We're selling an overhead transport system to warehouses that have run out of floor. I need the robot for it: a vehicle that runs under a monorail near the ceiling, fetches one tote at a time from stations below and carries it across the building. People walk underneath, so nothing may drop if the power dies, and any stop button has to kill everything that moves. Stations hand totes over sideways, always from the same side.

The load is a straight-walled 600 x 400 x 300 mm Euro tote, 30 kg full. It has to travel at 3 m/s and serve stations 4 m below its travelling height, moving up and down at 0.6 m/s or better once under way. Bends go down to 750 mm radius. A loaded vehicle at full speed must make an emergency stop within 2.5 m. Keep it under 1.6 m long, 0.9 m wide and 150 kg empty, with nothing more than 1 m below the rail while it travels. The site gives us two 13 mm litz feed cables, 44 mm apart, at 10 kHz and 60 A, and each vehicle may draw 1.5 kW. Track switches have a left and a right lever under the rail, 40 mm apart.

Design the rail and its hangers too. The buildings have 152 x 203 mm steel box beams to hang from. Each vehicle ships with a 3.6 m straight piece of track on 3 m of that beam, with stops at both ends. We'll make about 100 a year. It's a mid-priced product: it has to look finished, but it isn't a showpiece. We're a machine and sheet-metal shop with simple plastic forming, and there's no money for injection moulds or casting dies.

---

**What hangs, and what it does in a stop**

The tote sets the inside of the machine, and the 1 m below the rail sets the outside. I allow 135 kg for the empty vehicle when I size brakes and stops, so 165 kg loaded. At 3 m/s that is ½ × 165 × 3² = 743 J.

The first choice is how to hold the tote. A bare gripper on belts would be lightest, but its grip would be all that keeps 30 kg off people's heads, and it can't hand over sideways. I choose a closed carrier: the tote lies on two conveyor belts above a tub, and the whole carrier goes down with it. The price is about 37 kg of carrier lifted every time.

For the 4 m drop I compare belts with a scissor lift. Arms 600 mm long, opened to 55 degrees, give 490 mm a stage, so it needs nine stages. At 40 mm each they fold to 360 mm, over a third of my height. Four flat belts wind up inside the frame instead.

**Rail and bogies**

A channel rail with the wheels inside would have to swallow a 125 mm wheel and still leave a way out for its drive. I take an aluminium I section, 180 x 60 mm, with the wheels on its head. It costs a hanger that reaches round the vehicle from one side. With the vehicle as one load in the middle of the 2,440 mm span, the rail sags 1,620 × 2,440³ / (48 × 69,000 × 16.2 million) = 0.4 mm.

A rigid trolley with wheels 460 mm apart would put each wheel 18 degrees askew on a 750 mm bend (sin⁻¹ 230/750). So each wheel gets its own bogie, which swivels 20 degrees each way on a 30 mm kingpin in two taper roller bearings. Eight guide rollers a bogie run on the rail's head and foot with 0.6 mm of play a side; the bend uses 0.33. Two acetal up-stops stand 1 mm under the rail, so a wheel can't climb off.

The front wheel is driven. A 2.4 N m servo through 6:1 at 94% gives 13.5 N m, or 216 N at the tread, and 3,000 rpm gives 3.27 m/s. Braking loads the rear wheel, so a second brake sits there: 15 / 0.0625 = 240 N, plus 133 N from the motor's own brake. 743 / 373 = 2.0 m. A small actuator on each bogie shifts a roller 40 mm across under the rail to meet the left or right switch lever.

At the rail's ends, hydraulic buffers take 810 J at 3.6 kN over 250 mm. That push sizes the hangers. With 1.8 kN on each, four M12 studs with 113 mm free see 450 × 56 / 94 = 270 MPa in bending. Class 4.6 would yield at 240, so they are 8.8.

It sizes the swivels' seats too. The buffer line is 197 mm above the middle of the swivel bearings, so a full-speed end impact can put 3.6 × 0.197 = 0.7 kN m through a kingpin into the frame. Through the deck alone, the nearest four screws would pull with 2.9 kN each, 25 mm out from the channels' webs. That is 2.9 × 25 / 2 = 36 N m on some 60 mm of a 3 mm flange, or 390 MPa, and 5052 yields at 160. So each swivel housing has a flange 160 mm across, screwed down to two aluminium bars, 19 x 25 mm, that join the webs. The bars lie 134 mm apart and take 5.2 kN each: 5.2 × 164 / 4 = 213 N m, or 104 MPa where 6061 yields at 240. A swivel that tore out would bring the vehicle down on people, so this is the first load test I want.

**Hoist and carrier**

One shaft carries four spools, so the belts can't get out of step. Carrier and tote weigh about 67 kg, or 656 N. On full spools of 113 mm diameter that asks 656 × 0.0565 = 37 N m. The servo gives 2.4 × 20 × 0.92 = 44, and its brake holds 120. The winding shrinks to 88 mm as it pays out, so the speed runs from 0.89 down to 0.69 m/s. Each spool holds 5 m, which leaves more than three turns on at the bottom. Each belt carries 164 N and breaks at 6 kN. It ends unpunched in a wedge socket, and drawing it round the wedge levels the carrier.

Two acetal cones centre the carrier as it docks. Limit switches cut the drives if the hoist pulls on past that point.

In the carrier, two jaws on one right- and left-hand screw close from 670 to 590 mm. The screw is only 37% efficient, so it holds the tote without power. The conveyor asks about 2.3 N m under a full tote and has 2.8. The tote leaves over the far sill through a 640 mm window, with 20 mm a side, or 18 past the screw heads. A bar closes the near side, and a folding gate finger guards each side.

**Making a hundred a year**

The big covers are ABS, vacuum formed on cheap tools, with the dark bands in polycarbonate. The shell splits 500 mm from its middle so that side covers and end caps both leave their tools. Flat covers are cut from sheet, and the carrier's end walls are bent hot. The frame is two bent 3 mm aluminium channels, joined by the swivels' four bars, under a 6.35 mm deck. Bogie plates are milled from 6061, because they hold bearing bores and roller gauge. Housings, spools and idlers are turned, and hangers are cut and welded steel. The rail is the one section extruded to order, with voids in its flanges to keep the walls even. Motors, gearboxes, brakes, bearings, tyres, guide rollers, linear guides, belts, pickups and drives are bought.

**Power without a trailing cable**

A pickup on each bogie feeds a 1.5 kW regulator. Travel and hoist never run together, and a capacitor module gives 130 J for hard starts, where I reckon on 105. Cables to the bogies hang in slack loops beside the kingpins. Power, bus and stop circuits reach the carrier through conductors inside the two far belts and an eight-way slip ring on the drum. Two relays, each on its own hard-wired loop, cut all seven drives and drop the brakes.

**Building it and getting back in**

The hangers and rail go up first. On the bench the frame is built round the hoist; then come bogies, bulkheads, electrics and covers. The vehicle runs on at the open end of the rail, and the stops close it. The carrier is built on its pan, raised until its cones enter the frame and wedged onto the belts. For service, four screws reached from the open trough free each side cover with the carrier docked. An opening under the spools gives access to the belt clamps.

**Check against the brief**

- Tote, 30 kg: met, 37 N m asked of 44.
- 3 m/s: met by the drive at 3.27. The short track can't prove it: the stop alone takes 2.0 m of the 2.25 m that the vehicle has, and the rest is too short to reach 3 m/s.
- 4 m drop at 0.6 m/s: met, 0.69 at the slowest, with a creep over the last 300 mm at each end.
- 750 mm bends: met by swivels and rollers. The pickups' gap to the feed cables on a bend is to be tested.
- Emergency stop in 2.5 m: 2.0 m plus the brakes' reaction, and it needs a friction of 0.34. To be tested.
- Size: met, 1,450 x 800 mm and 900 mm below the rail; the two bumpers must share the 150 mm left.
- Mass: estimated at 122 to 132 kg without the bumpers, to be weighed with them.
- 1.5 kW: to be tested on the hardest start.
- Power loss: met by power-off brakes and the jaw screw.
- Nothing falling when one vehicle hits another: missed until each nose has a bumper.
- Stop buttons: designed for, to be tested.
- Handover on one side, switch levers 40 mm apart: met by the far window and the selectors' 40 mm stroke.
- Track: met in size, 3.6 m of rail clamped under 3 m of 152 x 203 mm beam, with a stop at each end.
- Feed cables: the clips fit two of 13 mm, 44 mm apart. The pickups' maker must still confirm 750 W each at 60 A.
- Cost: not costed; the parts must be priced before release to show whether it's mid-priced.

One weak spot must be mended before release, and three smaller ones stay open. The noses reach 415 mm beyond the bogies' buffers, so only sensors keep one vehicle from hitting another. Broken pieces would fall on people, so the frame needs a bumper ahead of each nose, within the 150 mm of length still free, that can take the speed left after the scanner has braked the vehicle. The model has no bumpers yet. I still have to work out that speed, above all on a bend, the stroke and force that absorb it, and how the push gets past the nose to the channels. The carrier's cones find their holes only within 8.5 mm of centre, so it must stop swinging before it docks; how to still or sense the swing has to be worked out. On the carrier board, a motor lead and a lamp lead share one plug type, 45 mm apart at the nearest, so the lamps must get another type. The bogies' dowels may need fitting by hand, unless their holes are reamed with the plates bolted together.

design.py (build123d, millimetres) builds the pieces and their assembly, and ends with product, the parts list, where each made piece names the folder of its shop programs. Its other words: bodies: what moves as one, the first standing still; joins: how the copies of a body hold; joints: a tree, each at 0 in the pose drawn; stops: copies that meet at the end of a range; couples: gears, screws, belts and cables; cables: drawn only; order: each copy with the way it comes from, and how far; show: about six seconds of the product at work; stands: false if it is held, hung or bolted down; mounted: what a wall, door or bench holds; carries: the load of its use; yearly: how many are made in a year; spec: the ratings, loads, sizes and flows of such a product; drives: what moves each axis; tools: tool points with their payload; unit: two parts of one bought reducer or screw. Part 1 of 4:

FILE: design.py
"""Overhead monorail tote carrier: two bogies on an I rail, a hoist in an oval shell, and a carrier with jaws, gate and cross conveyor."""

import functools
import math
from contextlib import contextmanager

from build123d import *


UP, DOWN, AHEAD, BACK, FAR, NEAR = (0, 0, 1), (0, 0, -1), (1, 0, 0), (-1, 0, 0), (0, 1, 0), (0, -1, 0)
BOTH = (-1, 1)
ON_BASE = (Align.CENTER, Align.CENTER, Align.MIN)

# Stock and standard sizes
THIN, SHEET, DISC, PLATE_6, PLATE_10, PLATE_13, PLATE_19 = 1.52, 3.04, 4.76, 6.35, 9.53, 12.7, 19.05
PITCH = {3: 0.5, 4: 0.7, 5: 0.8, 6: 1, 8: 1.25, 12: 1.75}
CORE = {3: 2.5, 4: 3.3, 5: 4.2, 6: 5, 8: 6.8, 12: 10.2}
CLEAR = {3: 3.4, 4: 4.5, 5: 5.5, 6: 6.6, 8: 9, 12: 13.5}
CAP_HEAD = {3: (5.5, 2.5), 4: (7, 3), 5: (8.5, 4), 6: (10, 5), 8: (13, 6)}  # ISO 4762: head, key
NUT = {8: (13, 6.8), 12: (18, 10.8)}  # ISO 4032: across flats, height
CLINCH = {4: (5.4, 7.9, 2), 5: (6.4, 8.7, 2), 6: (8.7, 11, 4)}  # hole, body, height
BEARINGS = {"6001": (12, 28, 8, 17.1), "6002": (15, 32, 9, 20.4), "6204": (20, 47, 14, 28.6), "6205": (25, 52, 15, 33.6)}  # bore, outside, width, over the inner ring
KEYS = {20: (6, 6, 3.5, 2.8), 25: (8, 7, 4, 3.3)}  # DIN 6885, by shaft: width, height, depth in shaft and hub
GUIDE_H, GUIDE_HOLES = 16, (-40, 0, 40)  # miniature profile rail 15
SELECTOR_SLIDE, JAW_SLIDE = (92, 42, (10, 12.5)), (110, 58.8, (12.5, 12.5))  # length of rail and carriage, the carriage's holes
GROMMET_HOLE, LEAD_HOLE = 32, 14
PILOT_PLAY, SLIP_PLAY, LEAD_IN, GLUE_LINE = 0.04, 0.03, 0.3, 0.1
SEAT_PRESS, SHAFT_PRESS, TYRE_PRESS = 0.02, 0.01, 0.08  # interference of bearing bores (N7), bearing seats on shafts (k5) and tyres

# Track. Heights count from the rail's underside.
RAIL_Z, RAIL_MID, RAIL_L, BEAM_L = 900, -400, 3600, 3000
RAIL_H, RAIL_W, RAIL_FLANGE, RAIL_WEB = 180, 60, 25, 10
HANGER_X, HANGER_Z, HANGER_BOLTS = (-1760, 680), 140, (-60, -35, 35, 60)
HANGER_PAD, HANGER_LEG = (150, 139.7, 25.4), (85, 135)  # the pad's length, reach and thickness; y of the arm that stands on it
HEAD_Z, BEAM_Z, BEAM, PACKER_H = 365, 620, (152.4, 203.2), 101.6
ROD_AT, STUD_AT = (110, 95), (70, 95)
LITZ_Y, LITZ_Z, LITZ_GAP = 32, 75, 44
LITZ_X = [RAIL_MID + 150 * (k - 11.5) for k in range(24)]
ANTENNA_X, ANTENNA_AT = [-1440 + 625 * k for k in range(5)], (110, 430)
EARTH_AT = (-2160, HANGER_Z)  # x and z of the rail's earth screw, on the far side
STOP_IN, STOP_ANGLE = 80, (127, 76.2, 124)  # the stop's heel from the rail's end; its two legs and its height
STOP_BOLTS = [(x, z) for x in (40, 105) for z in (-47, 47)]  # from the heel and the middle of the web
DAMPER_D, DAMPER_STROKE, DAMPER_FLANGE, DAMPER_HEAD, DAMPER_BOLT = 36, 250, 8, 12, 35  # 3.6 kN, 810 J; the loaded vehicle brings 743 J at 3 m/s
DAMPER_OUT = DAMPER_FLANGE + DAMPER_STROKE + DAMPER_HEAD

# Bogies, built round the kingpin at the rail's underside
BOGIE_X = 230
WHEEL_D, WHEEL_W, HUB_D, HUB_W = 125, 40, 100, 44
AXLE_Z = RAIL_H + WHEEL_D / 2
AXLE_KEYS, AXLE_KEY_L = (0, -83), 32  # under the wheel and in the gearbox
YOKE_X, YOKE_Y, YOKE_H, EAR_X, EAR_Y = 100, 42, 60, 72, 62
ROLLER_D, ROLLER_PLAY = 40, 0.6  # play a side: 0.4 for the tightest curve, 0.2 for the extrusion
ROLLER_AT = (86, (RAIL_W + ROLLER_D) / 2 + ROLLER_PLAY)
POST_PILOT, UP_STOP_GAP = (14, 4), 1  # diameter and length of the pilot that sets a roller's gauge; air under the rail
UPRIGHT_X, UPRIGHT_TOP, UPRIGHT_Y = 60, 289, YOKE_Y + PLATE_19
YOKE_BOLTS, BASE_BOLTS, BASE_DOWEL, COUNTERBORE = (48, 18), (-48, 0, 48), 28, 8.5
BASE_TOP, BASE_FAR = -52, 105
BASE_MID = BASE_TOP - PLATE_19 / 2
GEARBOX, GEARBOX_BOLT = 86, 34
KINGPIN_BOLT, KINGPIN_HEAD, KINGPIN_SHOULDER, KINGPIN_END = 16.5, 6, -32, -89
KINGPIN_THREAD, AXLE_THREAD = 13.5, 11  # each runs on under its bearing, so that the nut reaches the ring
SWIVEL_TOP, SWIVEL_H, SWIVEL_SEATS, SWIVEL_BOLT = -75, 55, (26, 38), 33.5
SELECTOR_RAIL, SELECTOR_STROKE, ACTUATOR_X, ACTUATOR_Y = (-52, 26), 40, 48, 33
PICKUP_BOLTS, PICKUP_FOOT, BRUSH_Z = (70, 28), 18, RAIL_FLANGE / 2
READER_Z, READER_BOLT = 90, 32
COVER_BOTTOM, COVER_POST_Z, COVER_BOLT = 65, 150, 48
DRIVE_COVER, IDLE_COVER = (-52, 204, 90), (-88, 108, 60)  # from x, to x, depth in front of the upright
BUFFER_L, BUFFER_AT = 20, (-YOKE_Y - PLATE_19 / 2, RAIL_H / 2)  # on the upright's edge: y, z
HUB_END, BRAKE_L = 46, 44  # from the upright to the axle's end disc; length of the wheel brake

# Shell. Its pieces are built round the middle of the shell, at the height of the noses.
SHELL_Z = 720
SHELL_WALL, SHELL_EDGE, CREASE = 3, 7, 9
SHELL_SIDE = 335  # flat that carries the band
SHELL_ROWS = [  # y, half length, bottom, height of the tips, top
    (0, 725, -133, 0, 236), (70, 724, -132, 0, 236), (140, 722, -131, 0, 235), (200, 719, -128, 0, 232), (245, 712, -125, 0, 230),
    (278, 699, -122, 0, 228), (303, 680, -119, 0, 227), (322, 657, -115, 0, 226), (SHELL_SIDE, 635, -112, 0, 225)]
BAND_OUT = 362
BAND_ROWS = [(326, 656, -115, -14, 222), (338, 622, -107, 5, 220), (350, 589, -99, 25, 218), (BAND_OUT, 556, -91, 44, 216)]
FAIRING_ROWS = [(354, 556, -102, 43, 211), (BAND_OUT, 550, -87, 44, 209), (378, 535, -57, 46, 203), (394, 512, -26, 52, 192), (410, 478, 8, 62, 176)]
FAIRING_CROWN, FAIRING_LEAN, FAIRING_OUT = 6500, 6, 398  # radius in plan, lean of its face, y of the face at the noses' height
BACK_FULL, BELLY_FULL = 1.9, 3.3  # exponents of the upper and the lower half of the ovals
SEAM_X, SEAM_GAP = 500, 2  # the shell is split here so that side shell and end cap leave their tools
OPENING_Y = 185  # half width of the trough above and of the opening below
CAP_DRAFT = 2.6
CAP_SCREW_X, CAP_SCREW_Z = 522, (-45, 65)  # under the band
POD_X, POD_D, POD_BOTTOM = 628, 156, -147
POD_LEAD = (POD_X - 15, 20)  # x and diameter of the hole for the scanner's M12 plug
POD_BOLT, POD_FLOOR, INSERT, POD_WASHER = 42, 4, (5, 8), 2  # the pod is screwed to the nose from inside

# Tub and end covers. The carrier's pieces are built round the middle of the tub's rim.
RIM_Z = 265
TUB_WALL = 3
TUB_ROWS = [  # z, rear end, front end, half width, rear and front corner radius
    (0, -440, 488, 323, 45, 85), (-92, -435, 483, 318, 75, 85), (-RIM_Z, -385, 392, 270, 90, 60)]
TUB_EDGE, TUB_KNEE = 30, 15
TUB_NOTCH = (-160, 46, 42)  # x, width, depth: for the data link
WINDOW_X, WINDOW_H, WINDOW_CORNER = 320, 318, 40
PASSAGE_CORNER = 10  # of the far window, which the tote passes with 20 to spare a side
END_X, END_Y, END_RIB = 420, 321, (12, 155, 115)  # rib: height, half width at its foot and its crest
END_WALL = 3

# Frame and hoist, round the middle of the shell
WEB_Y, FLANGE_Y, FRAME_X, FRAME_BOTTOM, FRAME_TOP = 85, 183, 478, -112, 80
DECK_BOLTS, DECK_Y = (-440, -290, -170, 170, 290, 440), 110
SWIVEL_FLANGE, BAR_H, BAR_SCREWS = (80, 12), 25.4, (67, 25)  # the flange's radius and thickness; the two bars under it take an end impact to the channels' webs
BAR_X, BAR_Z = [end * BOGIE_X + side * BAR_SCREWS[0] for end in BOTH for side in BOTH], FRAME_TOP - SWIVEL_FLANGE[1]
BELLY_BOLTS, BELLY_Y, BELLY_X, BELLY_NECK = (-310, -90, 90, 310), 106, 417, 94
CHANNEL_END_BOLTS = [(WEB_Y + 22, z) for z in (-80, 48)]  # y, z
TRAY_Y = 186
TRAY_FACE = TRAY_Y + SHEET
TRAY_END_BOLTS = [(TRAY_Y + 24, z) for z in (-65, 110)]
STUD_HEAD, LONG_POST, SHORT_POST = 1.5, 141.45, 92.45
SHELL_POSTS = [(end * x, z) for end in BOTH for x, z in ((405, 115), (90, 165))]  # screwed from the open trough, so a side cover comes off with the carrier docked
SHELL_PINS, PIN_D = [(end * 405, -50) for end in BOTH], 8  # the lower posts only plug in
UNITS = {  # side of the frame, places (x, z), width, height, depth
    "Pickup regulator": (1, [(-288, 0)], 200, 140, 80), "Capacitor module": (1, [(-143, 0)], 80, 140, 80), "Contactor": (1, [(-74, 30)], 45, 80, 70),
    "Servo drive": (1, [(115, 0), (315, 0)], 120, 140, 60), "Converter": (-1, [(-260, 10)], 160, 120, 50), "Radio": (-1, [(310, 20)], 90, 100, 30),
    "Braking resistor": (0, [(-440, 0)], 40, 140, 30)}  # on the deck in the open trough, with only metal round it
RESISTOR_WAY, PICKUP_WAY, CROSS_WAY, TRAVEL_WAY, HOIST_WAY = (-345, 135), (-212, 135), (-70, 125), (330, 135), (215, -30)  # grommets in the trays: x, z
REAR_WAY, FRONT_WAY, REAR_LOW_WAY, FRONT_LOW_WAY = (-130, 135), (130, 135), (-125, 0), (225, -60)
TRAY_GROMMETS = {1: [RESISTOR_WAY, PICKUP_WAY, CROSS_WAY, TRAVEL_WAY, HOIST_WAY], -1: [RESISTOR_WAY, REAR_WAY, CROSS_WAY, FRONT_WAY, REAR_LOW_WAY, FRONT_LOW_WAY]}
EARTH_STUD, DECK_EARTH = (-168, 175), (-130, DECK_Y)  # on the far tray and through deck and far channel, and turned round on the near side; the coat is masked there
FAN_Z, FAN, FAN_BOLT, VENTS = 132, (80, 25), 35.75, (428, 442, 456)  # the fan blows in from the trough; the air leaves by slots at both ends of the tray
VEHICLE_BOARD, CARRIER_BOARD, BOARD_RIM, BOARD_LIFT = (160, 150), (160, 100), 6, 10
VEHICLE_PLUGS = {  # edge of the board, and the place along it
    "CODE READER": ("top", -61), "REAR SELECTOR": ("top", -45), "CONTACTOR": ("top", -30), "HOIST DRIVE": ("top", -12), "TRAVEL DRIVE": ("top", 14), "WHEEL BRAKE": ("top", 32), "FRONT SELECTOR": ("top", 53),
    "RESISTOR": ("rear", 59), "FAN": ("rear", 49), "24 V IN": ("rear", 24), "STOP BUTTON": ("rear", 2), "CARRIER STOP": ("rear", -14), "BELT1": ("rear", -29), "BELT2": ("rear", -42), "REAR LIMIT": ("rear", -55),
    "RADIO": ("front", 52), "SLIP RING": ("front", 21), "SCANNER": ("front", 1), "HOME": ("front", -14), "BELT3": ("front", -28), "BELT4": ("front", -42), "FRONT LIMIT": ("front", -55)}
DRUM_Z, DRUM_HALF, SPOOL_Y, SPOOL_W, SPOOL_CORE, SPOOL_FLAT = -15, 179, 103.5, 38, 80, 30
SPOOL_FULL, SPOOL_RIM = 113, 125  # 5 m of belt: the stroke and more than three dead turns
BELT_W, BELT_X = 30, 370
BELT_Y = (SPOOL_Y + SPOOL_W / 2, SPOOL_Y + 1.5 * SPOOL_W)
BELTS = [(BELT_X, -BELT_Y[0]), (BELT_X, BELT_Y[1]), (-BELT_X, BELT_Y[0]), (-BELT_X, -BELT_Y[1])]
DRUM_KEY, DRUM_KEY_L, SPOOL_KEY_L = -40, 63, 32  # place and length of the key in the gearbox; each spool has a key of its own
DRUM_PHASE = -135  # of the front spools' keys with the carrier docked. The rear spools' keys lie opposite, so all four belts have the same turns on
SPOOL_LEAD, CLAMP_BOLT = (27, 16), (13, 7.5)  # radius and diameter of the two ways for the belts' pigtails; the clamp's screws
RING_BOLT, RING_ARM, RING_LEAN, RING_HOLE, STANDOFF = (14, 26), 58, 45, 84, 30  # slip ring: its rotor's screws, its stator's arm, its hole in the tray
RING_Y = SPOOL_Y + 2 * SPOOL_W + STANDOFF
RING_STUD = (RING_ARM * math.sin(math.radians(RING_LEAN)), DRUM_Z - RING_ARM * math.cos(math.radians(RING_LEAN)))
SERVICE_X = 60  # half length of the opening under the spools, through which the belts are inspected and unclamped
IDLER_X, IDLER_Z, IDLER_D, IDLER_W, IDLER_SPACER = 342, -45, 50, 37, 19
BELT_SENSOR_X, HOME_AT, SENSOR_HOLE = 250, (BELT_X, 55), 9
LIMIT_AT = (-377, -73)  # x and z of the far channel's final limit switch; the anchor trips it when it rises 5 off its head plate
HOME_LEAD, BULKHEAD_UNDER = (HOME_AT[0] - 36, HOME_AT[1]), FRAME_BOTTOM - SHEET - 0.3
STOP_BUTTON_Y, CABLE_LIFT = -45, 18
MOTOR_CABLES_X, PICKUP_CABLE_Y = (370, 415), 168
LOOP_Y = 150  # the motor's and the pickups' cables hang in loops beside the bogies, with slack for the swivels
HOIST_STROKE = 4000
SCANNER_BOLT = 30

# Carrier's frame and mechanism, round the middle of the rim
PAN_Z, PAN_X, SILL_Y, SILL_TOP = -119.05, 372, 300, -8
PAN_TOP = PAN_Z + SHEET
PAN_LIP = (275, 30)  # half length and depth of the lip at each end, which keeps the pan flat under the jaws' guides
LINER_X, POST, POST_Y = 323.05, 25.4, 272
POST_X, HEAD_UNDER = LINER_X + POST / 2, WINDOW_H - PLATE_10
LINER_BOLTS, POST_TIE_Z = (20, 150, 270), -25
END_POSTS = [(y, z) for y in (-220, 220) for z in (60, 250)]
TUB_POSTS = [(x, y) for x in (-125, 125) for y in (-220, 35, 220)]  # at a station the tub's taper drops into a nest, and these carry the pan while the tote crosses
RANGER_Z, RANGER = 250, 76  # the distance sensor in the front wall
ANCHOR, ANCHOR_WALL, ANCHOR_FLOOR, ANCHOR_SPRING = (31.75, 38.1, 56), 8, 21, 34  # a wedge socket, built round the belt's line; its spring, 40 when free, keeps it seated under a full tote
ANCHOR_H, ANCHOR_OPEN, ANCHOR_BOLTS = ANCHOR[2], BELT_W / 2 + 0.5, [(16, 10), (16, 48)]
WEDGE_R, WEDGE_Z, WEDGE_ANGLE = 6, 31, 16
FEED_X, BOARD_Y, LAMP_AT, CARRIER_STOP = 400, -130, (-238, 288), (375, 200)
SHAFT_Z, SHAFT_Y, SHAFT_HALF, CONVEYOR_X = -11, 250, 209, 200
CONVEYOR_TOP, TAKE_UP = SHAFT_Z + 25, (7, 4)  # the return pulleys slide inward to take a belt on, and outward to tighten it
CHEEK_X, CHEEK_FEET, BED_BOLTS, LID_BOLTS = 174.5, (-225, -60, 60, 225), (-160, 0, 160), (-200, 200)
CHEEK_TOP, BED_Z, BED_TOP = SHAFT_Z + 20, SHAFT_Z + 10, SHAFT_Z + 23
CHEEK_MID = CHEEK_X - PLATE_10 / 2
MOTOR_Z, MOTOR_X, MOTOR_BOLT, MOTOR_FEET, MOTOR_SLIDE = -75, 40, 9.9, [(-27, -22), (27, -22)], 11
GEARS, MOTOR_SOCKET = {"Jaw": 33, "Conveyor": 41, "Gate": 41}, (-12, 63)  # length of each gearbox; the socket's x, and its mouth from the gearbox
DRIVE_CENTRES, PULLEY_START, SET_SCREW_AT, PULLEY_MID = 89.9, 3.5, 3.75, 13.75  # HTD 5M belt of 54 teeth on 16 and 20 teeth
JAW_X, JAW_STROKE, JAW_FOOT, JAW_HALF, JAW_GUIDE, JAW_NUT_X, NUT_BOLT, PAD = 345, 40, 262, 85, (290, 60), 288, 24, 10  # the pads close from 670 to 590, on straight-walled Euro totes
JAW_UNDER = PAN_TOP + GUIDE_H
JAW_TOP = JAW_UNDER + DISC
JAW_STOPS = [(JAW_FOOT - JAW_STROKE - 4, 32), (JAW_X + DISC + 4, 32)]
GATE_X, GATE_Z, GATE_L, GATE_TAIL, GATE_MOTOR_Y, GATE_HALF = -243, -21, 188, 50, -225, 309
BUSH_D, BUSH_IN, BUSH_FLANGE, BUSH_BOLT = 16, 6, 5, 17
CONVEYOR_ASIDE, GATE_ASIDE = (math.sqrt(DRIVE_CENTRES ** 2 - (z - MOTOR_Z) ** 2) for z in (SHAFT_Z, GATE_Z))
FINGER_Y = SILL_Y - BUSH_IN - 0.25 - PLATE_13 / 2
PAN_SENSORS = [(335, -20), (232, -20), (GATE_X, -287), (-100, -287), (270, -175), (270, 175)]  # they look up: jaws open and shut, gate up and down, the tote's two edges
RIM_BOLT_Z, RIM_LEAD_Z, RIM_BOLT, EYE_X, REFLECTOR_X = -48, -37, 9, 298, 245
RIM_FITTINGS = {"Data link": TUB_NOTCH[0], "Station sensor": EYE_X, "Reflector bracket": REFLECTOR_X}  # on the near sill; the tote passes over the far one
BACKSTOP, BACKSTOP_BOLTS = (220, 65), (-90, 40, 170)  # half length and top of the bar that closes the near side
STOP_PLATES, STOP_PLATE, STOP_PLATE_BOLT = [(-150, 42), (47, 42)], (130, 30), 36
MOTORS = {  # face of each gear motor: its z runs along the shaft, its y is up
    "Jaw": Plane((MOTOR_X, DRIVE_CENTRES, MOTOR_Z), x_dir=FAR, z_dir=AHEAD),
    "Conveyor": Plane((MOTOR_X, SHAFT_Y - CONVEYOR_ASIDE, MOTOR_Z), x_dir=FAR, z_dir=AHEAD),
    "Gate": Plane((GATE_X - GATE_ASIDE, GATE_MOTOR_Y, MOTOR_Z), x_dir=AHEAD, z_dir=NEAR)}


# ---------------------------------------------------------------- features that many pieces share

def corners(a, b):
    return [(i * a, k * b) for i in BOTH for k in BOTH]


def facing(point, way, x=None):
    """A place whose z points that way."""
    return Plane(point, x_dir=x or (FAR if abs(tuple(way)[0]) > 0.9 else AHEAD), z_dir=way).location


def span(x0, x1, y0, y1, r=0, mode=Mode.ADD):
    with Locations(((x0 + x1) / 2, (y0 + y1) / 2)):
        if r:
            RectangleRounded(abs(x1 - x0), abs(y1 - y0), r, mode=mode)
        else:
            Rectangle(abs(x1 - x0), abs(y1 - y0), mode=mode)


def pierce(points, d):
    with Locations(*points):
        Circle(d / 2, mode=Mode.SUBTRACT)


def block(x0, x1, y0, y1, z0, z1, mode=Mode.ADD):
    with Locations(((x0 + x1) / 2, (y0 + y1) / 2, (z0 + z1) / 2)):
        Box(abs(x1 - x0), abs(y1 - y0), abs(z1 - z0), mode=mode)


def boss(points, way, d, length, mode=Mode.ADD):
    with Locations(*[facing(point, way) for point in points]):
        Cylinder(d / 2, length, align=ON_BASE, mode=mode)


def drill(points, way, d, depth):
    boss(points, way, d, depth, Mode.SUBTRACT)


def blind(points, way, d, depth, core, more):
    """A tapped or reamed hole, with the drilled hole that goes on under it and ends in the drill's point."""
    drill(points, way, d, depth)
    drill(points, way, core, depth + more)
    with Locations(*[facing(point, way) * Pos(0, 0, depth + more) for point in points]):
        Cone(core / 2, 0, 0.3 * core, align=ON_BASE, mode=Mode.SUBTRACT)


def tap(points, way, d, depth):
    blind(points, way, d, depth, CORE[d], 2.5 * PITCH[d])


def turned(*profile):
    """Revolves (radius, z) corners about z; a third number chamfers that corner."""
    points = []
    for before, corner, after in zip(profile[-1:] + profile[:-1], profile, profile[1:] + profile[:1]):
        here = Vector(corner[:2])
        points += [here + (Vector(other[:2]) - here).normalized() * corner[2] for other in (before, after)] if len(corner) > 2 else [here]
    with BuildSketch(Plane.XZ, mode=Mode.PRIVATE) as half:
        Polygon(*points, align=None)
    revolve(half.sketch.faces(), Axis.Z)


def flange(start, end, out, toward, thick, reach, angle=90, radius=None):
    """A bend and its leg. start to end: where the sheet's flat ends, on the face inside the bend; out: along the sheet; the leg ends reach from that face."""
    radius, start = radius or thick, Vector(start)
    c, s = math.cos(math.radians(angle)), math.sin(math.radians(angle))
    on = lambda r, part: (r * math.sin(math.radians(angle * part)), radius - r * math.cos(math.radians(angle * part)))
    tip = lambda r: (r * s + (reach - radius) * c, radius - r * c + (reach - radius) * s)
    with BuildSketch(Plane(start, x_dir=out, z_dir=Vector(out).cross(Vector(toward))), mode=Mode.PRIVATE) as section:
        with BuildLine():
            for r in (radius, radius + thick):
                ThreePointArc(on(r, 0), on(r, 0.5), on(r, 1))
            Polyline(on(radius, 1), tip(radius), tip(radius + thick), on(radius + thick, 1))
            Line((0, 0), (0, -thick))
        make_face()
    extrude(section.sketch, (Vector(end) - start).length, dir=(Vector(end) - start).normalized())


def key_seat(shaft, z, length, side=1):
    """Along z, on that side of x."""
    width, _, depth, _ = KEYS[shaft]
    with BuildSketch(Plane((side * (shaft / 2 - depth), 0, z), x_dir=UP, z_dir=(side, 0, 0)), mode=Mode.PRIVATE) as seat:
        SlotOverall(length + 0.2, width)
    extrude(seat.sketch, depth + 1, mode=Mode.SUBTRACT)


def keyway(shaft, z0, z1):
    width, _, _, depth = KEYS[shaft]
    block(0, shaft / 2 + depth, -width / 2, width / 2, z0, z1, Mode.SUBTRACT)


def ring(outside, bore, length):
    with BuildPart() as part:
        Cylinder(outside / 2, length, align=ON_BASE)
        Hole(bore / 2)
    return part.part

# ---------------------------------------------------------------- covers

def oval(y, half, bottom, tips, top):
    """Points round one section of the shell, on the side -y."""
    points = []
    for k in range(48):
        c, s = -math.sin(k * math.pi / 24), math.cos(k * math.pi / 24)
        full, high = (BACK_FULL, top - tips) if s >= 0 else (BELLY_FULL, tips - bottom)
        reach = (abs(c) ** full + abs(s) ** full) ** (-1 / full)
        points.append(Vector(half * reach * c, -y, tips + high * reach * s))
    return points


def oval_body(rows, wall=0):
    """A smooth solid through oval sections; with a wall, the room inside it."""
    lofted = lambda grid: Solid.make_loft([Wire([Edge.make_spline(ring, periodic=True, parameters=list(range(len(ring) + 1)))]) for ring in grid])
    grid = [oval(*row) for row in rows]
    body = lofted(grid)
    skin = body.faces().filter_by(GeomType.BSPLINE)[0]

    def inside(point):
        normal = skin.normal_at(point)
        level = Vector(normal.X, 0, normal.Z)
        return point - level * (wall / level.length ** 2)
    return lofted([[inside(point) for point in ring] for ring in grid]) if wall else body


@functools.cache
def shell_body(wall=0):
    return oval_body([(-row[0], *row[1:]) for row in SHELL_ROWS[:0:-1]] + SHELL_ROWS, wall)


def cap_side(side, wall=0):
    """The drafted flat on the side of an end cap; its z points outward."""
    lean = math.radians(CAP_DRAFT)
    return Plane((SEAM_X, side * (SHELL_SIDE - 1.2), 0), x_dir=(math.cos(lean), -side * math.sin(lean), 0), z_dir=(math.sin(lean), side * math.cos(lean), 0)).offset(-wall)


def cap_screws(wall=0):
    return [cap_side(side, wall).location * Pos(CAP_SCREW_X - SEAM_X, -side * z) for side in (-1, 1) for z in CAP_SCREW_Z]


@functools.cache
def cap_body(wall=0, start=SEAM_X):
    with BuildPart() as cap:
        add(shell_body(wall))
        split(bisect_by=Plane.YZ.offset(SEAM_X - 25))
        for side in (-1, 1):
            split(bisect_by=cap_side(side, wall), keep=Keep.BOTTOM)
        flats = cap.faces().filter_by(GeomType.PLANE).sort_by(Axis.X)[1:]
        fillet([flat.edges().sort_by(SortBy.LENGTH)[-1] for flat in flats], SHELL_EDGE - wall)
        split(bisect_by=Plane.YZ.offset(start))
    return cap.part


@functools.cache
def make_rear_cap():
    with BuildPart() as cap:
        add(cap_body())
        add(cap_body(SHELL_WALL, SEAM_X - 5), mode=Mode.SUBTRACT)
        with Locations(*cap_screws()):
            Hole(CLEAR[4] / 2, 2 * SHELL_WALL)
    return cap.part


@functools.cache
def pod_screws():
    """On the nose's outer skin, with z pointing inward."""
    spots = [shell_body().find_intersection_points(Axis((POD_X + x, y, POD_BOTTOM), UP))[0] for x, y in corners(POD_BOLT, POD_BOLT)]
    return [Plane(point, z_dir=-normal).location for point, normal in spots]


def make_front_cap():
    with BuildPart() as cap:
        add(make_rear_cap())
        drill([(POD_LEAD[0], 0, POD_BOTTOM)], UP, POD_LEAD[1], 80)
        with Locations(*pod_screws()):
            Hole(CLEAR[4] / 2, 2 * SHELL_WALL)
    return cap.part


def side_body(wall=0, start=OPENING_Y):
    with BuildPart() as side:
        add(shell_body(wall))
        split(bisect_by=Plane.XZ.offset(start))
        if wall:
            split(bisect_by=Plane.XZ.offset(SHELL_SIDE - wall), keep=Keep.BOTTOM)
        for end in BOTH:  # drafted ends, which are trimmed off
            split(bisect_by=Plane((end * (SEAM_X + 15), -SHELL_SIDE, 0), z_dir=(-end, 0.5, 0)))
        fillet(side.faces().sort_by(Axis.Y)[0].edges().sort_by(SortBy.LENGTH)[-2:], SHELL_EDGE - wall)
    return side.part


def make_side_shell():
    with BuildPart() as side:
        add(side_body())
        add(side_body(SHELL_WALL, OPENING_Y - 5), mode=Mode.SUBTRACT)
        Box(2 * (SEAM_X - SEAM_GAP), 1000, 1000, mode=Mode.INTERSECT)
    return side.part


def band_body(wall=0, start=SHELL_SIDE):
    with BuildPart() as band:
        add(oval_body(BAND_ROWS, wall))
        if wall:
            split(bisect_by=Plane.XZ.offset(BAND_OUT - wall), keep=Keep.BOTTOM)
        fillet(band.faces().sort_by(Axis.Y)[0].edges(), SHELL_EDGE - wall)
        split(bisect_by=Plane.XZ.offset(start))
    return band.part


def make_band():
    with BuildPart() as band:
        add(band_body())
        add(band_body(SHELL_WALL, SHELL_SIDE - 5), mode=Mode.SUBTRACT)
    return band.part


def fairing_body(wall=0, start=BAND_OUT):
    with BuildPart() as fairing:
        add(oval_body(FAIRING_ROWS, wall))
        with Locations(Pos(0, -FAIRING_OUT, 0) * Rot(-FAIRING_LEAN, 0, 0) * Pos(0, FAIRING_CROWN, 0)):
            Cylinder(FAIRING_CROWN - wall, 800, mode=Mode.INTERSECT)  # the crowned face, which meets the lower slope in a crease
        fillet(fairing.faces().filter_by(GeomType.CYLINDER)[0].edges(), CREASE - wall)
        split(bisect_by=Plane.XZ.offset(start))
    return fairing.part


def make_side_fairing():
    with BuildPart() as fairing:
        add(fairing_body())
        add(fairing_body(SHELL_WALL, BAND_OUT - 5), mode=Mode.SUBTRACT)
    return fairing.part


def tub_plan(z, rear, front, half, rear_r, front_r, inset=0, inset_x=None):
    inset_x = inset if inset_x is None else inset_x
    with BuildSketch(Plane.XY.offset(z), mode=Mode.PRIVATE) as plan:
        span(rear + inset_x, front - inset_x, inset - half, half - inset)
        fillet(plan.vertices().group_by(Axis.X)[0], rear_r - inset)
        fillet(plan.vertices().group_by(Axis.X)[-1], front_r - inset)
    return plan.sketch


def tub_row(z):
    """The section near the rim."""
    return [a + (b - a) * z / TUB_ROWS[1][0] for a, b in zip(*TUB_ROWS[:2])]


def tub_body(wall=0, above=0):
    _, knee, floor = TUB_ROWS
    plans = [tub_plan(*tub_row(above), wall), tub_plan(knee[0] + wall / 3, *knee[1:], wall), tub_plan(floor[0] + wall, *floor[1:], 0.75 * wall, 0.7 * wall)]
    with BuildPart() as tub:
        loft(plans, ruled=True)
        fillet(tub.edges().group_by(Axis.Z)[0], TUB_EDGE - wall)
        fillet(tub.edges().filter_by_position(Axis.Z, knee[0] - 2, knee[0] + 2), TUB_KNEE - wall)
    return tub.part


def make_tub():
    with BuildPart() as tub:
        add(tub_body())
        add(tub_body(TUB_WALL), mode=Mode.SUBTRACT)
        with Locations((TUB_NOTCH[0], -END_Y, 0)):
            Box(TUB_NOTCH[1], 30, 2 * TUB_NOTCH[2], mode=Mode.SUBTRACT)
    return tub.part


def tub_deck(x0, x1):
    """Closes the tub's rim outside an end cover."""
    with BuildPart() as deck:
        extrude(tub_plan(*tub_row(-END_WALL), TUB_WALL + 0.04), END_WALL, dir=UP)
        block(x0, x1, -400, 400, -10, 10, Mode.INTERSECT)
    return deck.part


def make_front_deck():
    return tub_deck(FEED_X + 9, 600)


def make_rear_deck():
    return tub_deck(-600, -FEED_X - 9)


def end_cover(*window_corners):
    """The radii of the windows' lower corners, on the sides +y and -y."""
    rib, foot, crest = END_RIB
    half = [(WINDOW_X, END_Y - END_WALL / 2), (END_X - END_WALL / 2, END_Y - END_WALL / 2), (END_X - END_WALL / 2, foot), (END_X - END_WALL / 2 + rib, crest)]
    with BuildPart() as cover:
        with BuildSketch(Plane.XY.offset(1)):
            with BuildLine():
                FilletPolyline(*half, *[(x, -y) for x, y in half[::-1]], radius=14.5)
                offset(amount=END_WALL / 2)
            make_face()
            span(0, WINDOW_X, -400, 400, mode=Mode.SUBTRACT)
        extrude(amount=WINDOW_H - 1, dir=UP)
        for side, r in zip(BOTH, window_corners):
            with BuildSketch(Plane.XZ.offset(side * END_Y)):
                span(WINDOW_X - r, WINDOW_X, 1, r + 3)
                pierce([(WINDOW_X - r, r + 3)], 2 * r)
            extrude(amount=END_WALL, dir=(0, side, 0))
    return cover.part


def make_rear_end_cover():
    with BuildPart() as cover:
        add(end_cover(WINDOW_CORNER, PASSAGE_CORNER))
        drill([(CARRIER_STOP[0], -END_Y, CARRIER_STOP[1])], FAR, 22.4, END_WALL)  # stop button on the station's side, IEC 60947-5-1
    return cover.part


def make_front_end_cover():
    with BuildPart() as cover:
        add(end_cover(PASSAGE_CORNER, WINDOW_CORNER))
        with BuildSketch(Plane.YZ.offset(END_X)):
            with Locations((0, RANGER_Z)):
                RectangleRounded(RANGER + 3, RANGER + 3, 6)
        extrude(amount=30, mode=Mode.SUBTRACT)
        drill([(385, -END_Y, 40)], FAR, 9, END_WALL)  # the station sensor's lead
    return cover.part


def make_scanner_pod():
    """The scanner goes in from below."""
    nose, seats = Pos(-POD_X, 0, -POD_BOTTOM), [(x, y, 0) for x, y in corners(SCANNER_BOLT, SCANNER_BOLT)]
    with BuildPart() as pod:
        Cylinder(POD_D / 2, 105, align=ON_BASE)
        fillet(pod.edges().sort_by(Axis.Z)[0], 13)
        with BuildPart(mode=Mode.SUBTRACT) as room:
            boss([(0, 0, POD_FLOOR)], UP, POD_D - 8, 110)
            fillet(room.edges().sort_by(Axis.Z)[0], 8)
        boss(seats, UP, 12, INSERT[1] + 4)
        boss([(x + 2, y, POD_FLOOR - 1) for x, y in corners(POD_BOLT, POD_BOLT)], UP, 18, 90)
        drill([(0, 0, 0)], UP, 70, POD_FLOOR)
        drill(seats, UP, INSERT[0] - 0.08, INSERT[1] + 4)
        add(Pos(0, 0, -0.03) * nose * cap_body(), mode=Mode.SUBTRACT)  # rim and pillars follow the nose
        with Locations(*[nose * place for place in pod_screws()]):
            Hole((INSERT[0] - 0.08) / 2, INSERT[1] + 2)
    return pod.part


def bogie_cover(x0, x1, depth, front_gap=12):
    y, bend = -UPRIGHT_Y - depth, 5
    with BuildPart() as cover:
        with BuildSketch(Plane.XZ.offset(-y)):
            span(x0 + bend, x1 - bend, COVER_BOTTOM, UPRIGHT_TOP - bend)
            pierce([(0, COVER_POST_Z)], CLEAR[5])
        extrude(amount=THIN)
        for x, out, gap in ((x0 + bend, BACK, 12), (x1 - bend, AHEAD, front_gap)):
            flange((x, y, COVER_BOTTOM), (x, y, UPRIGHT_TOP - bend - 1), out, FAR, THIN, depth - gap, radius=bend)
        flange((x0 + bend + 1, y, UPRIGHT_TOP - bend), (x1 - bend - 1, y, UPRIGHT_TOP - bend), UP, FAR, THIN, depth + PLATE_19, radius=bend)
        drill([(x * COVER_BOLT, -YOKE_Y - PLATE_19 / 2, UPRIGHT_TOP) for x in BOTH], UP, CLEAR[5], THIN)
    return cover.part


def make_drive_cover():
    return bogie_cover(*DRIVE_COVER, front_gap=26)  # it passes over the end stop


def make_idle_cover():
    return bogie_cover(*IDLE_COVER)


# ---------------------------------------------------------------- track

def make_rail():
    with BuildPart() as rail:
        with BuildSketch(Plane.YZ) as section:
            span(-RAIL_WEB / 2, RAIL_WEB / 2, 0, RAIL_H)
            for z in (0, RAIL_H - RAIL_FLANGE):
                span(-RAIL_W / 2, RAIL_W / 2, z, z + RAIL_FLANGE)
            fillet(section.vertices(), 2)
            with Locations((0, RAIL_H / 2)), GridLocations(31, RAIL_H - RAIL_FLANGE, 2, 2):
                RectangleRounded(15, 11, 3, mode=Mode.SUBTRACT)  # voids that keep the walls even
        extrude(amount=RAIL_L / 2, both=True)
        web = lambda xs, z: [(x - RAIL_MID, -RAIL_WEB / 2, z) for x in xs]
        drill(web([x + bolt for x in HANGER_X for bolt in HANGER_BOLTS], HANGER_Z), FAR, CLEAR[8], RAIL_WEB)
        drill(web(ANTENNA_X, HANGER_Z), FAR, CLEAR[6], RAIL_WEB)
        drill(web(LITZ_X, LITZ_Z) + web(EARTH_AT[:1], EARTH_AT[1]), FAR, 5, RAIL_WEB)
        drill([(end * (RAIL_L / 2 - STOP_IN - x), -RAIL_WEB / 2, RAIL_H / 2 + z) for end in BOTH for x, z in STOP_BOLTS], FAR, CLEAR[8], RAIL_WEB)
    return rail.part


def box_section(width, height, length):
    with BuildPart() as tube:
        with BuildSketch(Plane.YZ):
            span(-width / 2, width / 2, 0, height, 2 * DISC)
            span(DISC - width / 2, width / 2 - DISC, DISC, height - DISC, DISC, Mode.SUBTRACT)
        extrude(amount=length / 2, both=True)
    return tube.part


def make_beam():
    with BuildPart() as beam:
        add(box_section(*BEAM, BEAM_L))
        drill([(x - RAIL_MID, 0, BEAM[1]) for x in HANGER_X], DOWN, 5, DISC)  # a screw keeps each hanger from creeping under braking
    return beam.part


def make_packer():
    return box_section(BEAM[0], PACKER_H, 190)


def make_clamp_plate():
    with BuildPart() as plate:
        with BuildSketch():
            RectangleRounded(2 * ROD_AT[0] + 44, 2 * ROD_AT[1] + 44, 8)
            pierce(corners(*ROD_AT) + corners(*STUD_AT), CLEAR[12])
            pierce([(0, 0)], CLEAR[5])
        extrude(amount=PLATE_10)
    return plate.part


def make_hanger_head():
    with BuildPart() as plate:
        with BuildSketch():
            RectangleRounded(2 * STUD_AT[0] + 44, 2 * STUD_AT[1] + 44, 8)
            pierce(corners(*STUD_AT), CLEAR[12])
        extrude(amount=PLATE_10)
    return plate.part


def make_hanger_arm():
    """Reaches round the wheels and upper rollers, and stands on the pad with room for a fillet all round."""
    (inner, outer), foot = HANGER_LEG, HANGER_Z + HANGER_PAD[2] / 2
    with BuildPart() as arm:
        with BuildSketch(Plane.YZ) as outline:
            Polygon((inner, foot), (outer, foot), (outer, HEAD_Z - 55), (95, HEAD_Z), (-40, HEAD_Z), (-40, HEAD_Z - 20), (inner, HEAD_Z - 60), align=None)
            fillet([v for v in outline.vertices() if v.X > 80 and foot + 1 < v.Y < HEAD_Z - 1], 12)
        extrude(amount=PLATE_19 / 2, both=True)
    return arm.part


def make_hanger_pad():
    length, reach, thick = HANGER_PAD
    with BuildPart() as pad:
        block(-length / 2, length / 2, 0, reach, -thick / 2, thick / 2)
        tap([(x, 0, 0) for x in HANGER_BOLTS], FAR, 8, 18)
    return pad.part


def make_antenna_holder():
    (y, z), low, high = ANTENNA_AT, HANGER_Z - 12, HANGER_Z + 12
    with BuildPart() as holder:
        with BuildSketch(Plane.YZ) as outline:
            Polygon((RAIL_WEB / 2, low), (y + 20, low), (y + 20, z + 22), (y - 20, z + 22), (y - 20, high), (RAIL_WEB / 2, high), align=None)
            fillet([v for v in outline.vertices() if v.X > RAIL_WEB], 12)
            pierce([ANTENNA_AT], 14)
        extrude(amount=PLATE_13 / 2, both=True)
        tap([(0, RAIL_WEB / 2, HANGER_Z)], FAR, 6, 17)
    return holder.part


def make_end_stop():
    """A steel angle on the rail's web, built on its heel; the damper passes through its short leg"""
    (long, short, height), y = STOP_ANGLE, -BUFFER_AT[0] - RAIL_WEB / 2
    with BuildPart() as stop:
        with BuildSketch():
            span(0, long, 0, PLATE_13)
            span(0, PLATE_13, 0, short)
        extrude(amount=height / 2, both=True)
        drill([(x, 0, z) for x, z in STOP_BOLTS], FAR, 8, PLATE_13)
        drill([(0, y, 0)], AHEAD, DAMPER_D + 1, PLATE_13)
        drill([(0, y, z * DAMPER_BOLT) for z in BOTH], AHEAD, 8, PLATE_13)
    return stop.part


# ---------------------------------------------------------------- bogie

def make_yoke():
    """Straddles the wheel; built round the axle."""
    with BuildPart() as yoke:
        with BuildSketch():
            RectangleRounded(2 * YOKE_X, 2 * EAR_Y, 8)
            for side in BOTH:
                span(-EAR_X, EAR_X, side * YOKE_Y, side * 100, 11, Mode.SUBTRACT)
            RectangleRounded(WHEEL_D + 15, HUB_W + 4, 11, mode=Mode.SUBTRACT)
            pierce(corners(*ROLLER_AT), CLEAR[8])
        extrude(amount=YOKE_H / 2, both=True)
        drill([(0, -YOKE_Y, 0)], FAR, 47 - SEAT_PRESS, 2 * YOKE_Y)  # for two 6204
        chamfer([e for e in yoke.edges().filter_by(GeomType.CIRCLE) if e.radius > 20 and abs(e.arc_center.Y) > YOKE_Y - 1], 0.5)
        drill([(x, -YOKE_Y, z) for x, z in corners(*YOKE_BOLTS)], FAR, 8, 2 * YOKE_Y)
        drill([(x * YOKE_BOLTS[0], -YOKE_Y, 0) for x in BOTH], FAR, 6, YOKE_Y)  # dowels
        drill([(x, y, -YOKE_H / 2) for x, y in corners(*ROLLER_AT)], UP, POST_PILOT[0], POST_PILOT[1] + 0.5)
    return yoke.part


def make_upright():
    face = lambda points, z=0: [(a, -UPRIGHT_Y, z + b) for a, b in points]
    screws = face(corners(*YOKE_BOLTS), AXLE_Z) + face([(x, BASE_MID) for x in BASE_BOLTS])
    with BuildPart() as upright:
        with BuildSketch(Plane.XZ.offset(YOKE_Y)):
            span(-UPRIGHT_X, UPRIGHT_X, BASE_TOP - PLATE_19 - 2, UPRIGHT_TOP, 5)
            span(-22, 22, READER_Z - 18, READER_Z + 18, 8, Mode.SUBTRACT)  # the reader looks at the rail's web
            span(-28, 28, -25, 50, 12, Mode.SUBTRACT)
            pierce([(0, AXLE_Z)], 42)  # pilot of the gearbox; its rim holds the bearing
        extrude(amount=PLATE_19)
        drill(screws, FAR, CLEAR[8], PLATE_19)
        drill(screws, FAR, 14, COUNTERBORE)
        drill(face(corners(GEARBOX_BOLT, GEARBOX_BOLT), AXLE_Z), FAR, 6, PLATE_19)
        drill(face([(x * YOKE_BOLTS[0], AXLE_Z) for x in BOTH] + [(x * BASE_DOWEL, BASE_MID) for x in BOTH]), FAR, 6, PLATE_19)  # dowels
        drill(face([(0, COVER_POST_Z)] + [(x * READER_BOLT, READER_Z) for x in BOTH]), FAR, 5, PLATE_19)
        tap([(x * COVER_BOLT, -YOKE_Y - PLATE_19 / 2, UPRIGHT_TOP) for x in BOTH], DOWN, 5, 11)
        for end in BOTH:
            tap([(end * UPRIGHT_X, *BUFFER_AT)], (-end, 0, 0), 8, 16)
    return upright.part


def actuator_feet():
    return [(ACTUATOR_X - 16, ACTUATOR_Y + 15), (ACTUATOR_X + 16, ACTUATOR_Y + 50)]


def make_bogie_base():
    top = lambda points: [(x, y, BASE_TOP) for x, y in points]
    with BuildPart() as base:
        with BuildSketch(Plane.XY.offset(BASE_TOP)):
            span(-YOKE_X, YOKE_X, -EAR_Y, BASE_FAR, 8)
            span(-EAR_X, EAR_X, -YOKE_Y, -100, 11, Mode.SUBTRACT)
            span(-34, 20, 36, 78, 11, Mode.SUBTRACT)
            pierce(corners(*ROLLER_AT) + [(x * ROLLER_AT[0], 0) for x in BOTH], CLEAR[8])
            pierce([(0, 0)], 35)
            pierce(corners(KINGPIN_BOLT, KINGPIN_BOLT), 6)
        extrude(amount=-PLATE_19)
        drill(top(corners(*ROLLER_AT)), DOWN, POST_PILOT[0], POST_PILOT[1] + 0.5)
        tap(top([(SELECTOR_RAIL[0], SELECTOR_RAIL[1] + y) for y in GUIDE_HOLES]), DOWN, 3, 8)
        tap(top(actuator_feet()), DOWN, 4, 9)
        tap([(x, -YOKE_Y, BASE_MID) for x in BASE_BOLTS], FAR, 8, 16.5)
        blind([(x * BASE_DOWEL, -YOKE_Y, BASE_MID) for x in BOTH], FAR, 6, 13.5, 5.8, 0.5)
        tap([(x * PICKUP_FOOT, BASE_FAR, BASE_MID) for x in BOTH], NEAR, 6, 12)
    return base.part


def make_wheel_hub():
    r, w, shoulder = (HUB_D + TYRE_PRESS) / 2, WHEEL_W / 2, HUB_D / 2 + 3
    bore = (20 + SHAFT_PRESS + SLIP_PLAY) / 2  # F7: it slides over the axle's far bearing seat
    with BuildPart() as hub:
        turned((bore, -HUB_W / 2, 0.5), (shoulder, -HUB_W / 2, 0.5), (shoulder, -w), (r, -w), (r, w, 1), (20, w), (20, HUB_W / 2), (bore, HUB_W / 2, 0.5))  # the tyre's seat is knurled
        keyway(20, -HUB_W, HUB_W)
    return hub.part


def make_drive_axle():
    """Along z, which points to the far side; that end has M20 x 1 for the locknut. The near end carries the gearbox in front and the wheel brake behind."""
    seat, land = (20 + SHAFT_PRESS) / 2, (20 - SLIP_PLAY) / 2
    with BuildPart() as part:
        turned((0, -105), (land, -105, 1), (land, SHEET - UPRIGHT_Y), (13, SHEET - UPRIGHT_Y, 0.5), (13, -YOKE_Y), (seat, -YOKE_Y), (seat, YOKE_Y + 9, 1), (0, YOKE_Y + 9))
        tap([(0, 0, -105)], UP, 8, 16)
        for z in AXLE_KEYS:
            key_seat(20, z, AXLE_KEY_L)
    return part.part


def make_axle_disc():
    return ring(26, CLEAR[8], DISC)


def make_wheel_spacer():
    return ring(27, 20.1, YOKE_Y - BEARINGS["6204"][2] - HUB_W / 2)


def make_bearing_keeper():
    with BuildPart() as keeper:
        with BuildSketch():
            RectangleRounded(2 * UPRIGHT_X, YOKE_H, 5)
            pierce([(0, 0)], 42)
            pierce(corners(*YOKE_BOLTS), CLEAR[8])
        extrude(amount=SHEET)
    return keeper.part


def roller_post(length):
    r, foot = (POST_PILOT[0] - SLIP_PLAY) / 2, -POST_PILOT[1]
    with BuildPart() as post:
        turned((4, foot), (r, foot, 0.5), (r, 0), (11, 0, 0.5), (11, length, 0.5), (4, length))  # M8 through
    return post.part


def make_upper_roller_post():
    return roller_post(AXLE_Z - YOKE_H / 2 - RAIL_H)


def make_lower_roller_post():
    return roller_post(-BASE_TOP)


def make_up_stop():
    """Meets the rail's foot if a hard stop lifts the wheel."""
    height = -BASE_TOP - UP_STOP_GAP
    with BuildPart() as stop:
        turned((0, 0), (11, 0, 0.5), (11, height, 2), (0, height))
        tap([(0, 0, 0)], UP, 8, 20)
    return stop.part


def make_kingpin():
    """Hangs by its head on the bogie's base; M30 x 1.5 at its foot."""
    seat = (35 - PILOT_PLAY) / 2
    with BuildPart() as pin:
        turned((0, KINGPIN_END), (15, KINGPIN_END, 1.2), (15, KINGPIN_SHOULDER), (seat, KINGPIN_SHOULDER, 0.8), (seat, 0), (30, 0), (30, KINGPIN_HEAD, 0.5), (0, KINGPIN_HEAD))
        drill([(x, y, 0) for x, y in corners(KINGPIN_BOLT, KINGPIN_BOLT)], UP, CLEAR[6], KINGPIN_HEAD)
        tap([(0, 0, KINGPIN_END)], UP, 8, 18)
    return pin.part


def make_swivel_housing():
    """Two 32006 back to back and a lip seal; the deck rests on its flange."""
    deck = SHELL_Z + FRAME_TOP - RAIL_Z - SWIVEL_TOP
    (upper, lower), seat = SWIVEL_SEATS, (55 - 3 * SEAT_PRESS) / 2  # R7 for taper cups in aluminium
    with BuildPart() as housing:
        turned((seat, 0, 0.8), (seat, -upper), (24.5, -upper), (24.5, -lower), (seat, -lower), (seat, -SWIVEL_H, 0.8), (37, -SWIVEL_H, 1),
               (37, deck - SWIVEL_FLANGE[1]), (SWIVEL_FLANGE[0], deck - SWIVEL_FLANGE[1], 0.5), (SWIVEL_FLANGE[0], deck, 0.5), (37, deck), (37, 0, 1))
        drill([(x, y, deck) for x, y in corners(SWIVEL_BOLT, SWIVEL_BOLT)], DOWN, 6, SWIVEL_FLANGE[1])
        drill([(x, y, deck) for x, y in corners(*BAR_SCREWS)], DOWN, CLEAR[6], SWIVEL_FLANGE[1])
    return housing.part


def make_catch_disc():
    return ring(64, CLEAR[8], DISC)


def carriage_holes(slide, x, y, along_x=True):
    return [(x + a, y + b) for a, b in corners(*slide[2][::1 if along_x else -1])]

def make_selector_plate():
    x, y, roller = SELECTOR_RAIL[0], SELECTOR_RAIL[1] - SELECTOR_STROKE / 2, -SELECTOR_STROKE / 2
    with BuildPart() as plate:
        with BuildSketch() as outline:
            span(x - 19, x + 19, roller - 12, y + 17)
            span(x - 19, ACTUATOR_X + 9, roller - 12, roller + 12)
            fillet(outline.vertices(), 5)
            pierce(carriage_holes(SELECTOR_SLIDE, x, y, False), CLEAR[3])
            pierce([(0, roller)], 8)
            pierce([(ACTUATOR_X, roller)], CLEAR[4])
        extrude(amount=PLATE_10)
    return plate.part


def make_pickup_plate():
    with BuildPart() as plate:
        with BuildSketch(Plane.XZ.offset(-BASE_FAR)) as outline:
            span(-34, 34, BASE_TOP - PLATE_19, LITZ_Z)
            span(-84, 84, LITZ_Z - 42, LITZ_Z + 42)
            fillet(outline.vertices(), 8)
            pierce([(x, LITZ_Z + z) for x, z in corners(*PICKUP_BOLTS)] + [(x * PICKUP_FOOT, BASE_MID) for x in BOTH], CLEAR[6])
            pierce([(0, BRUSH_Z)], CLEAR[5])
        extrude(amount=PLATE_6, dir=FAR)
    return plate.part


# ---------------------------------------------------------------- frame and hoist

def sensor_holes(x, y, z):
    return [(x + a * SENSOR_HOLE, y, z) for a in BOTH]


def make_channel():
    """The far one; the near one is the same piece turned round."""
    x, low, high = FRAME_X - 2 * SHEET, FRAME_BOTTOM + 2 * SHEET, FRAME_TOP - 2 * SHEET
    with BuildPart() as channel:
        with BuildSketch(Plane.XZ.offset(-WEB_Y)):
            span(-x, x, low, high)
            pierce([(0, DRUM_Z)], 60.2)
            pierce([(a, DRUM_Z + b) for a, b in corners(GEARBOX_BOLT, GEARBOX_BOLT)], CLEAR[6])
            pierce([(end * IDLER_X, IDLER_Z) for end in BOTH], 15.2)
            pierce([LIMIT_AT], 12.4)
            pierce([(a, BAR_Z - BAR_H / 2) for a in BAR_X], CLEAR[8])
            for end in BOTH:
                span(end * 85, end * 165, -82, 30, 15, Mode.SUBTRACT)
                span(end * 200, end * 290, -82, 30, 15, Mode.SUBTRACT)
        extrude(amount=SHEET, dir=NEAR)
        for z, out in ((low, DOWN), (high, UP)):
            flange((2 - x, WEB_Y, z), (x - 2, WEB_Y, z), out, FAR, SHEET, FLANGE_Y - WEB_Y)
        for end in BOTH:
            flange((end * x, WEB_Y, low + 2), (end * x, WEB_Y, high - 2), (end, 0, 0), FAR, SHEET, 34)
            drill([(end * FRAME_X, y, z) for y, z in CHANNEL_END_BOLTS], (-end, 0, 0), CLINCH[6][0], SHEET)
        with BuildSketch(Plane.XY.offset(FRAME_BOTTOM)):
            for belt_x, belt_y in BELTS[1:3]:
                span(math.copysign(BELT_X - 28, belt_x), math.copysign(BELT_X + 46, belt_x), belt_y - 27, FLANGE_Y + 20, 5)  # the belt's anchor rises through here
            span(-SERVICE_X, SERVICE_X, SPOOL_Y, FLANGE_Y + 20, 10)
        extrude(amount=SHEET, mode=Mode.SUBTRACT)
        for belt_x, belt_y in BELTS[1:3]:
            drill(sensor_holes(math.copysign(BELT_SENSOR_X, belt_x), belt_y, FRAME_BOTTOM), UP, 3, SHEET)
        drill([(a, DECK_Y, FRAME_TOP) for a in DECK_BOLTS], DOWN, CLINCH[6][0], SHEET)
        drill([(*DECK_EARTH, FRAME_TOP)], DOWN, CLINCH[5][0], SHEET)
        drill([(a, BELLY_Y, FRAME_BOTTOM) for a in BELLY_BOLTS], UP, CLINCH[5][0], SHEET)
    return channel.part


def make_deck_plate():
    with BuildPart() as deck:
        with BuildSketch():
            RectangleRounded(2 * FRAME_X - 8, 2 * DECK_Y + 26, 8)
            pierce([(x * BOGIE_X, 0) for x in BOTH], 74.3)
            pierce([(x * BOGIE_X + a, b) for x in BOTH for a, b in corners(SWIVEL_BOLT, SWIVEL_BOLT) + corners(*BAR_SCREWS)], CLEAR[6])
            pierce([(x, y * DECK_Y) for x in DECK_BOLTS for y in BOTH], CLEAR[6])
            pierce([(0, STOP_BUTTON_Y)], 22.4)  # IEC 60947-5-1, 22 mm
            pierce([(side * DECK_EARTH[0], side * DECK_EARTH[1]) for side in BOTH], CLEAR[5])
            pierce(tray_bolts(0), 5)
        extrude(amount=PLATE_6)
    return deck.part


def make_swivel_bar():
    """Joins the channels' webs under a swivel's flange; its top lies on z = 0."""
    half = WEB_Y - SHEET
    with BuildPart() as bar:
        block(-PLATE_19 / 2, PLATE_19 / 2, -half, half, -BAR_H, 0)
        tap([(0, y * BAR_SCREWS[1], 0) for y in BOTH], DOWN, 6, 13)
        for end in BOTH:
            tap([(0, end * half, -BAR_H / 2)], (0, -end, 0), 8, 18)
    return bar.part


def make_belly_plate():
    with BuildPart() as belly:
        with BuildSketch() as outline:
            Rectangle(2 * BELLY_X, 2 * BELLY_NECK)
            Rectangle(2 * BELT_X - 64, 2 * BELLY_Y + 20)
            fillet(outline.vertices(), 5)
            pierce([(x * BELT_X, 0) for x in BOTH], 25)  # the docking cones
            pierce([(x, y * BELLY_Y) for x in BELLY_BOLTS for y in BOTH], CLEAR[5])
            pierce([HOME_LEAD], LEAD_HOLE)
        extrude(amount=SHEET)
        drill(sensor_holes(*HOME_AT, 0), UP, 3, SHEET)
    return belly.part


def make_belly_filler():
    """Carries the shell's underside on from the end cap to the carrier."""
    with BuildPart() as filler:
        with BuildSketch():
            span(BELLY_X + 2, SEAM_X - SEAM_GAP, SEAM_GAP - OPENING_Y, OPENING_Y - SEAM_GAP, 2)
        extrude(amount=SHELL_WALL)
    return filler.part


def make_bulkhead():
    """The front one. Its side flanges lie on the drafted flats of the end cap."""
    x, low = FRAME_X + SHEET, BULKHEAD_UNDER + 2 * SHEET
    flat, lean = cap_side(1, SHELL_WALL + 2 * SHEET), math.radians(CAP_DRAFT)
    y = flat.origin.Y + (flat.origin.X - x - SHEET) * math.tan(lean)
    z0, z1 = CAP_SCREW_Z[0] - 15, CAP_SCREW_Z[1] + 15
    half = [(FLANGE_Y, low), (295, -96), (y, z0), (y, z1), (295, 140), (FLANGE_Y, 160)]
    with BuildPart() as bulkhead:
        with BuildSketch(Plane.YZ.offset(FRAME_X)):
            Polygon(*half, *[(-a, z) for a, z in half[::-1]], align=None)
            pierce([(side * a, z) for side in BOTH for a, z in CHANNEL_END_BOLTS + TRAY_END_BOLTS], CLEAR[6])
            span(-65, 65, -80, 55, 20, Mode.SUBTRACT)
            for side in BOTH:
                span(side * 235, side * 295, -60, 100, 20, Mode.SUBTRACT)
        extrude(amount=SHEET)
        for side in BOTH:
            flange((x, side * y, z0), (x, side * y, z1), (0, side, 0), AHEAD, SHEET, 53, 90 + CAP_DRAFT)
        flange((FRAME_X, -FLANGE_Y, low), (FRAME_X, FLANGE_Y, low), DOWN, BACK, SHEET, FRAME_X - BELLY_X - 2)
        with Locations(*cap_screws(SHELL_WALL)):
            Hole(CLINCH[4][0] / 2, 2 * SHEET)
    return bulkhead.part


def unit_bolts(name):
    """(x, z) from the unit's middle: in the lugs above and below it."""
    _, _, width, height, _ = UNITS[name]
    return corners(width / 2 - 12, height / 2 + 8) if width > 100 else [(0, z * (height / 2 + 8)) for z in BOTH]


def tray_bolts(side):
    return [(x + a, z + b) for name, unit in UNITS.items() if unit[0] == side for x, z in unit[1] for a, b in unit_bolts(name)]


def tray(side):
    """Wall of the trough; carries the electrics in the shell's side."""
    x, y = FRAME_X - 2 * SHEET, side * TRAY_FACE
    with BuildPart() as wall:
        with BuildSketch(Plane.XZ.offset(-y)):
            with BuildLine():
                Polyline((-x, 160), (-x, -106), (x, -106), (x, 160))
                ThreePointArc((x, 160), (0, 225), (-x, 160))
            make_face()
            pierce(SHELL_POSTS, CLEAR[6])
            pierce(SHELL_PINS, PIN_D + 0.5)
            pierce([*tray_bolts(side), (side * EARTH_STUD[0], EARTH_STUD[1])], CLINCH[5][0])
            pierce(TRAY_GROMMETS[side], GROMMET_HOLE)
            if side < 0:
                pierce([(0, DRUM_Z)], 24)  # clears the drum shaft's end screw
                pierce(board_holes(VEHICLE_BOARD), 3)
            else:
                pierce([(0, DRUM_Z)], RING_HOLE)
                pierce([RING_STUD], CLINCH[5][0])
                pierce([(a, FAN_Z + b) for a, b in corners(FAN_BOLT, FAN_BOLT)], CLINCH[4][0])
                for k, length in enumerate((44, 64, 72, 76, 72, 64, 44), -3):  # the fan's grille
                    with Locations((10 * k, FAN_Z)):
                        SlotOverall(length, 7, rotation=90, mode=Mode.SUBTRACT)
                with Locations(*[(end * a, DRUM_Z) for end in BOTH for a in VENTS]):
                    SlotOverall(150, 8, rotation=90, mode=Mode.SUBTRACT)
        extrude(amount=SHEET, dir=(0, -side, 0))
        for end in BOTH:
            flange((end * x, y, -106), (end * x, y, 160), (end, 0, 0), (0, side, 0), SHEET, 33)
            drill([(end * FRAME_X, side * a, z) for a, z in TRAY_END_BOLTS], (-end, 0, 0), CLINCH[6][0], SHEET)
    return wall.part


def make_power_tray():
    return tray(1)


def make_signal_tray():
    return tray(-1)


def board_holes(size):
    return corners(size[0] / 2 - BOARD_RIM, size[1] / 2 - BOARD_RIM)


def bare_board(size):
    with BuildPart() as board:
        with BuildSketch():
            Rectangle(*size)
            pierce(board_holes(size), 3.2)
        extrude(amount=1.6)
    return board.part


def make_vehicle_board():
    return bare_board(VEHICLE_BOARD)


def make_carrier_board():
    return bare_board(CARRIER_BOARD)


def make_drum_housing():
    seat = (BEARINGS["6205"][1] - SEAT_PRESS) / 2
    with BuildPart() as housing:
        turned((seat, -2.8, 0.5), (30, -2.8, 0.5), (30, 0), (56, 0, 0.5), (56, 17.5, 0.5), (23, 17.5), (23, 15), (seat, 15))
        drill([(x, y, 0) for x, y in corners(GEARBOX_BOLT, GEARBOX_BOLT)], UP, 6, 17.5)
    return housing.part


def tapped_bar(d, length, thread, depth):
    with BuildPart() as bar:
        Cylinder(d / 2, length)
        for end in BOTH:
            tap([(0, 0, end * length / 2)], (0, 0, -end), thread, depth)
    return bar.part
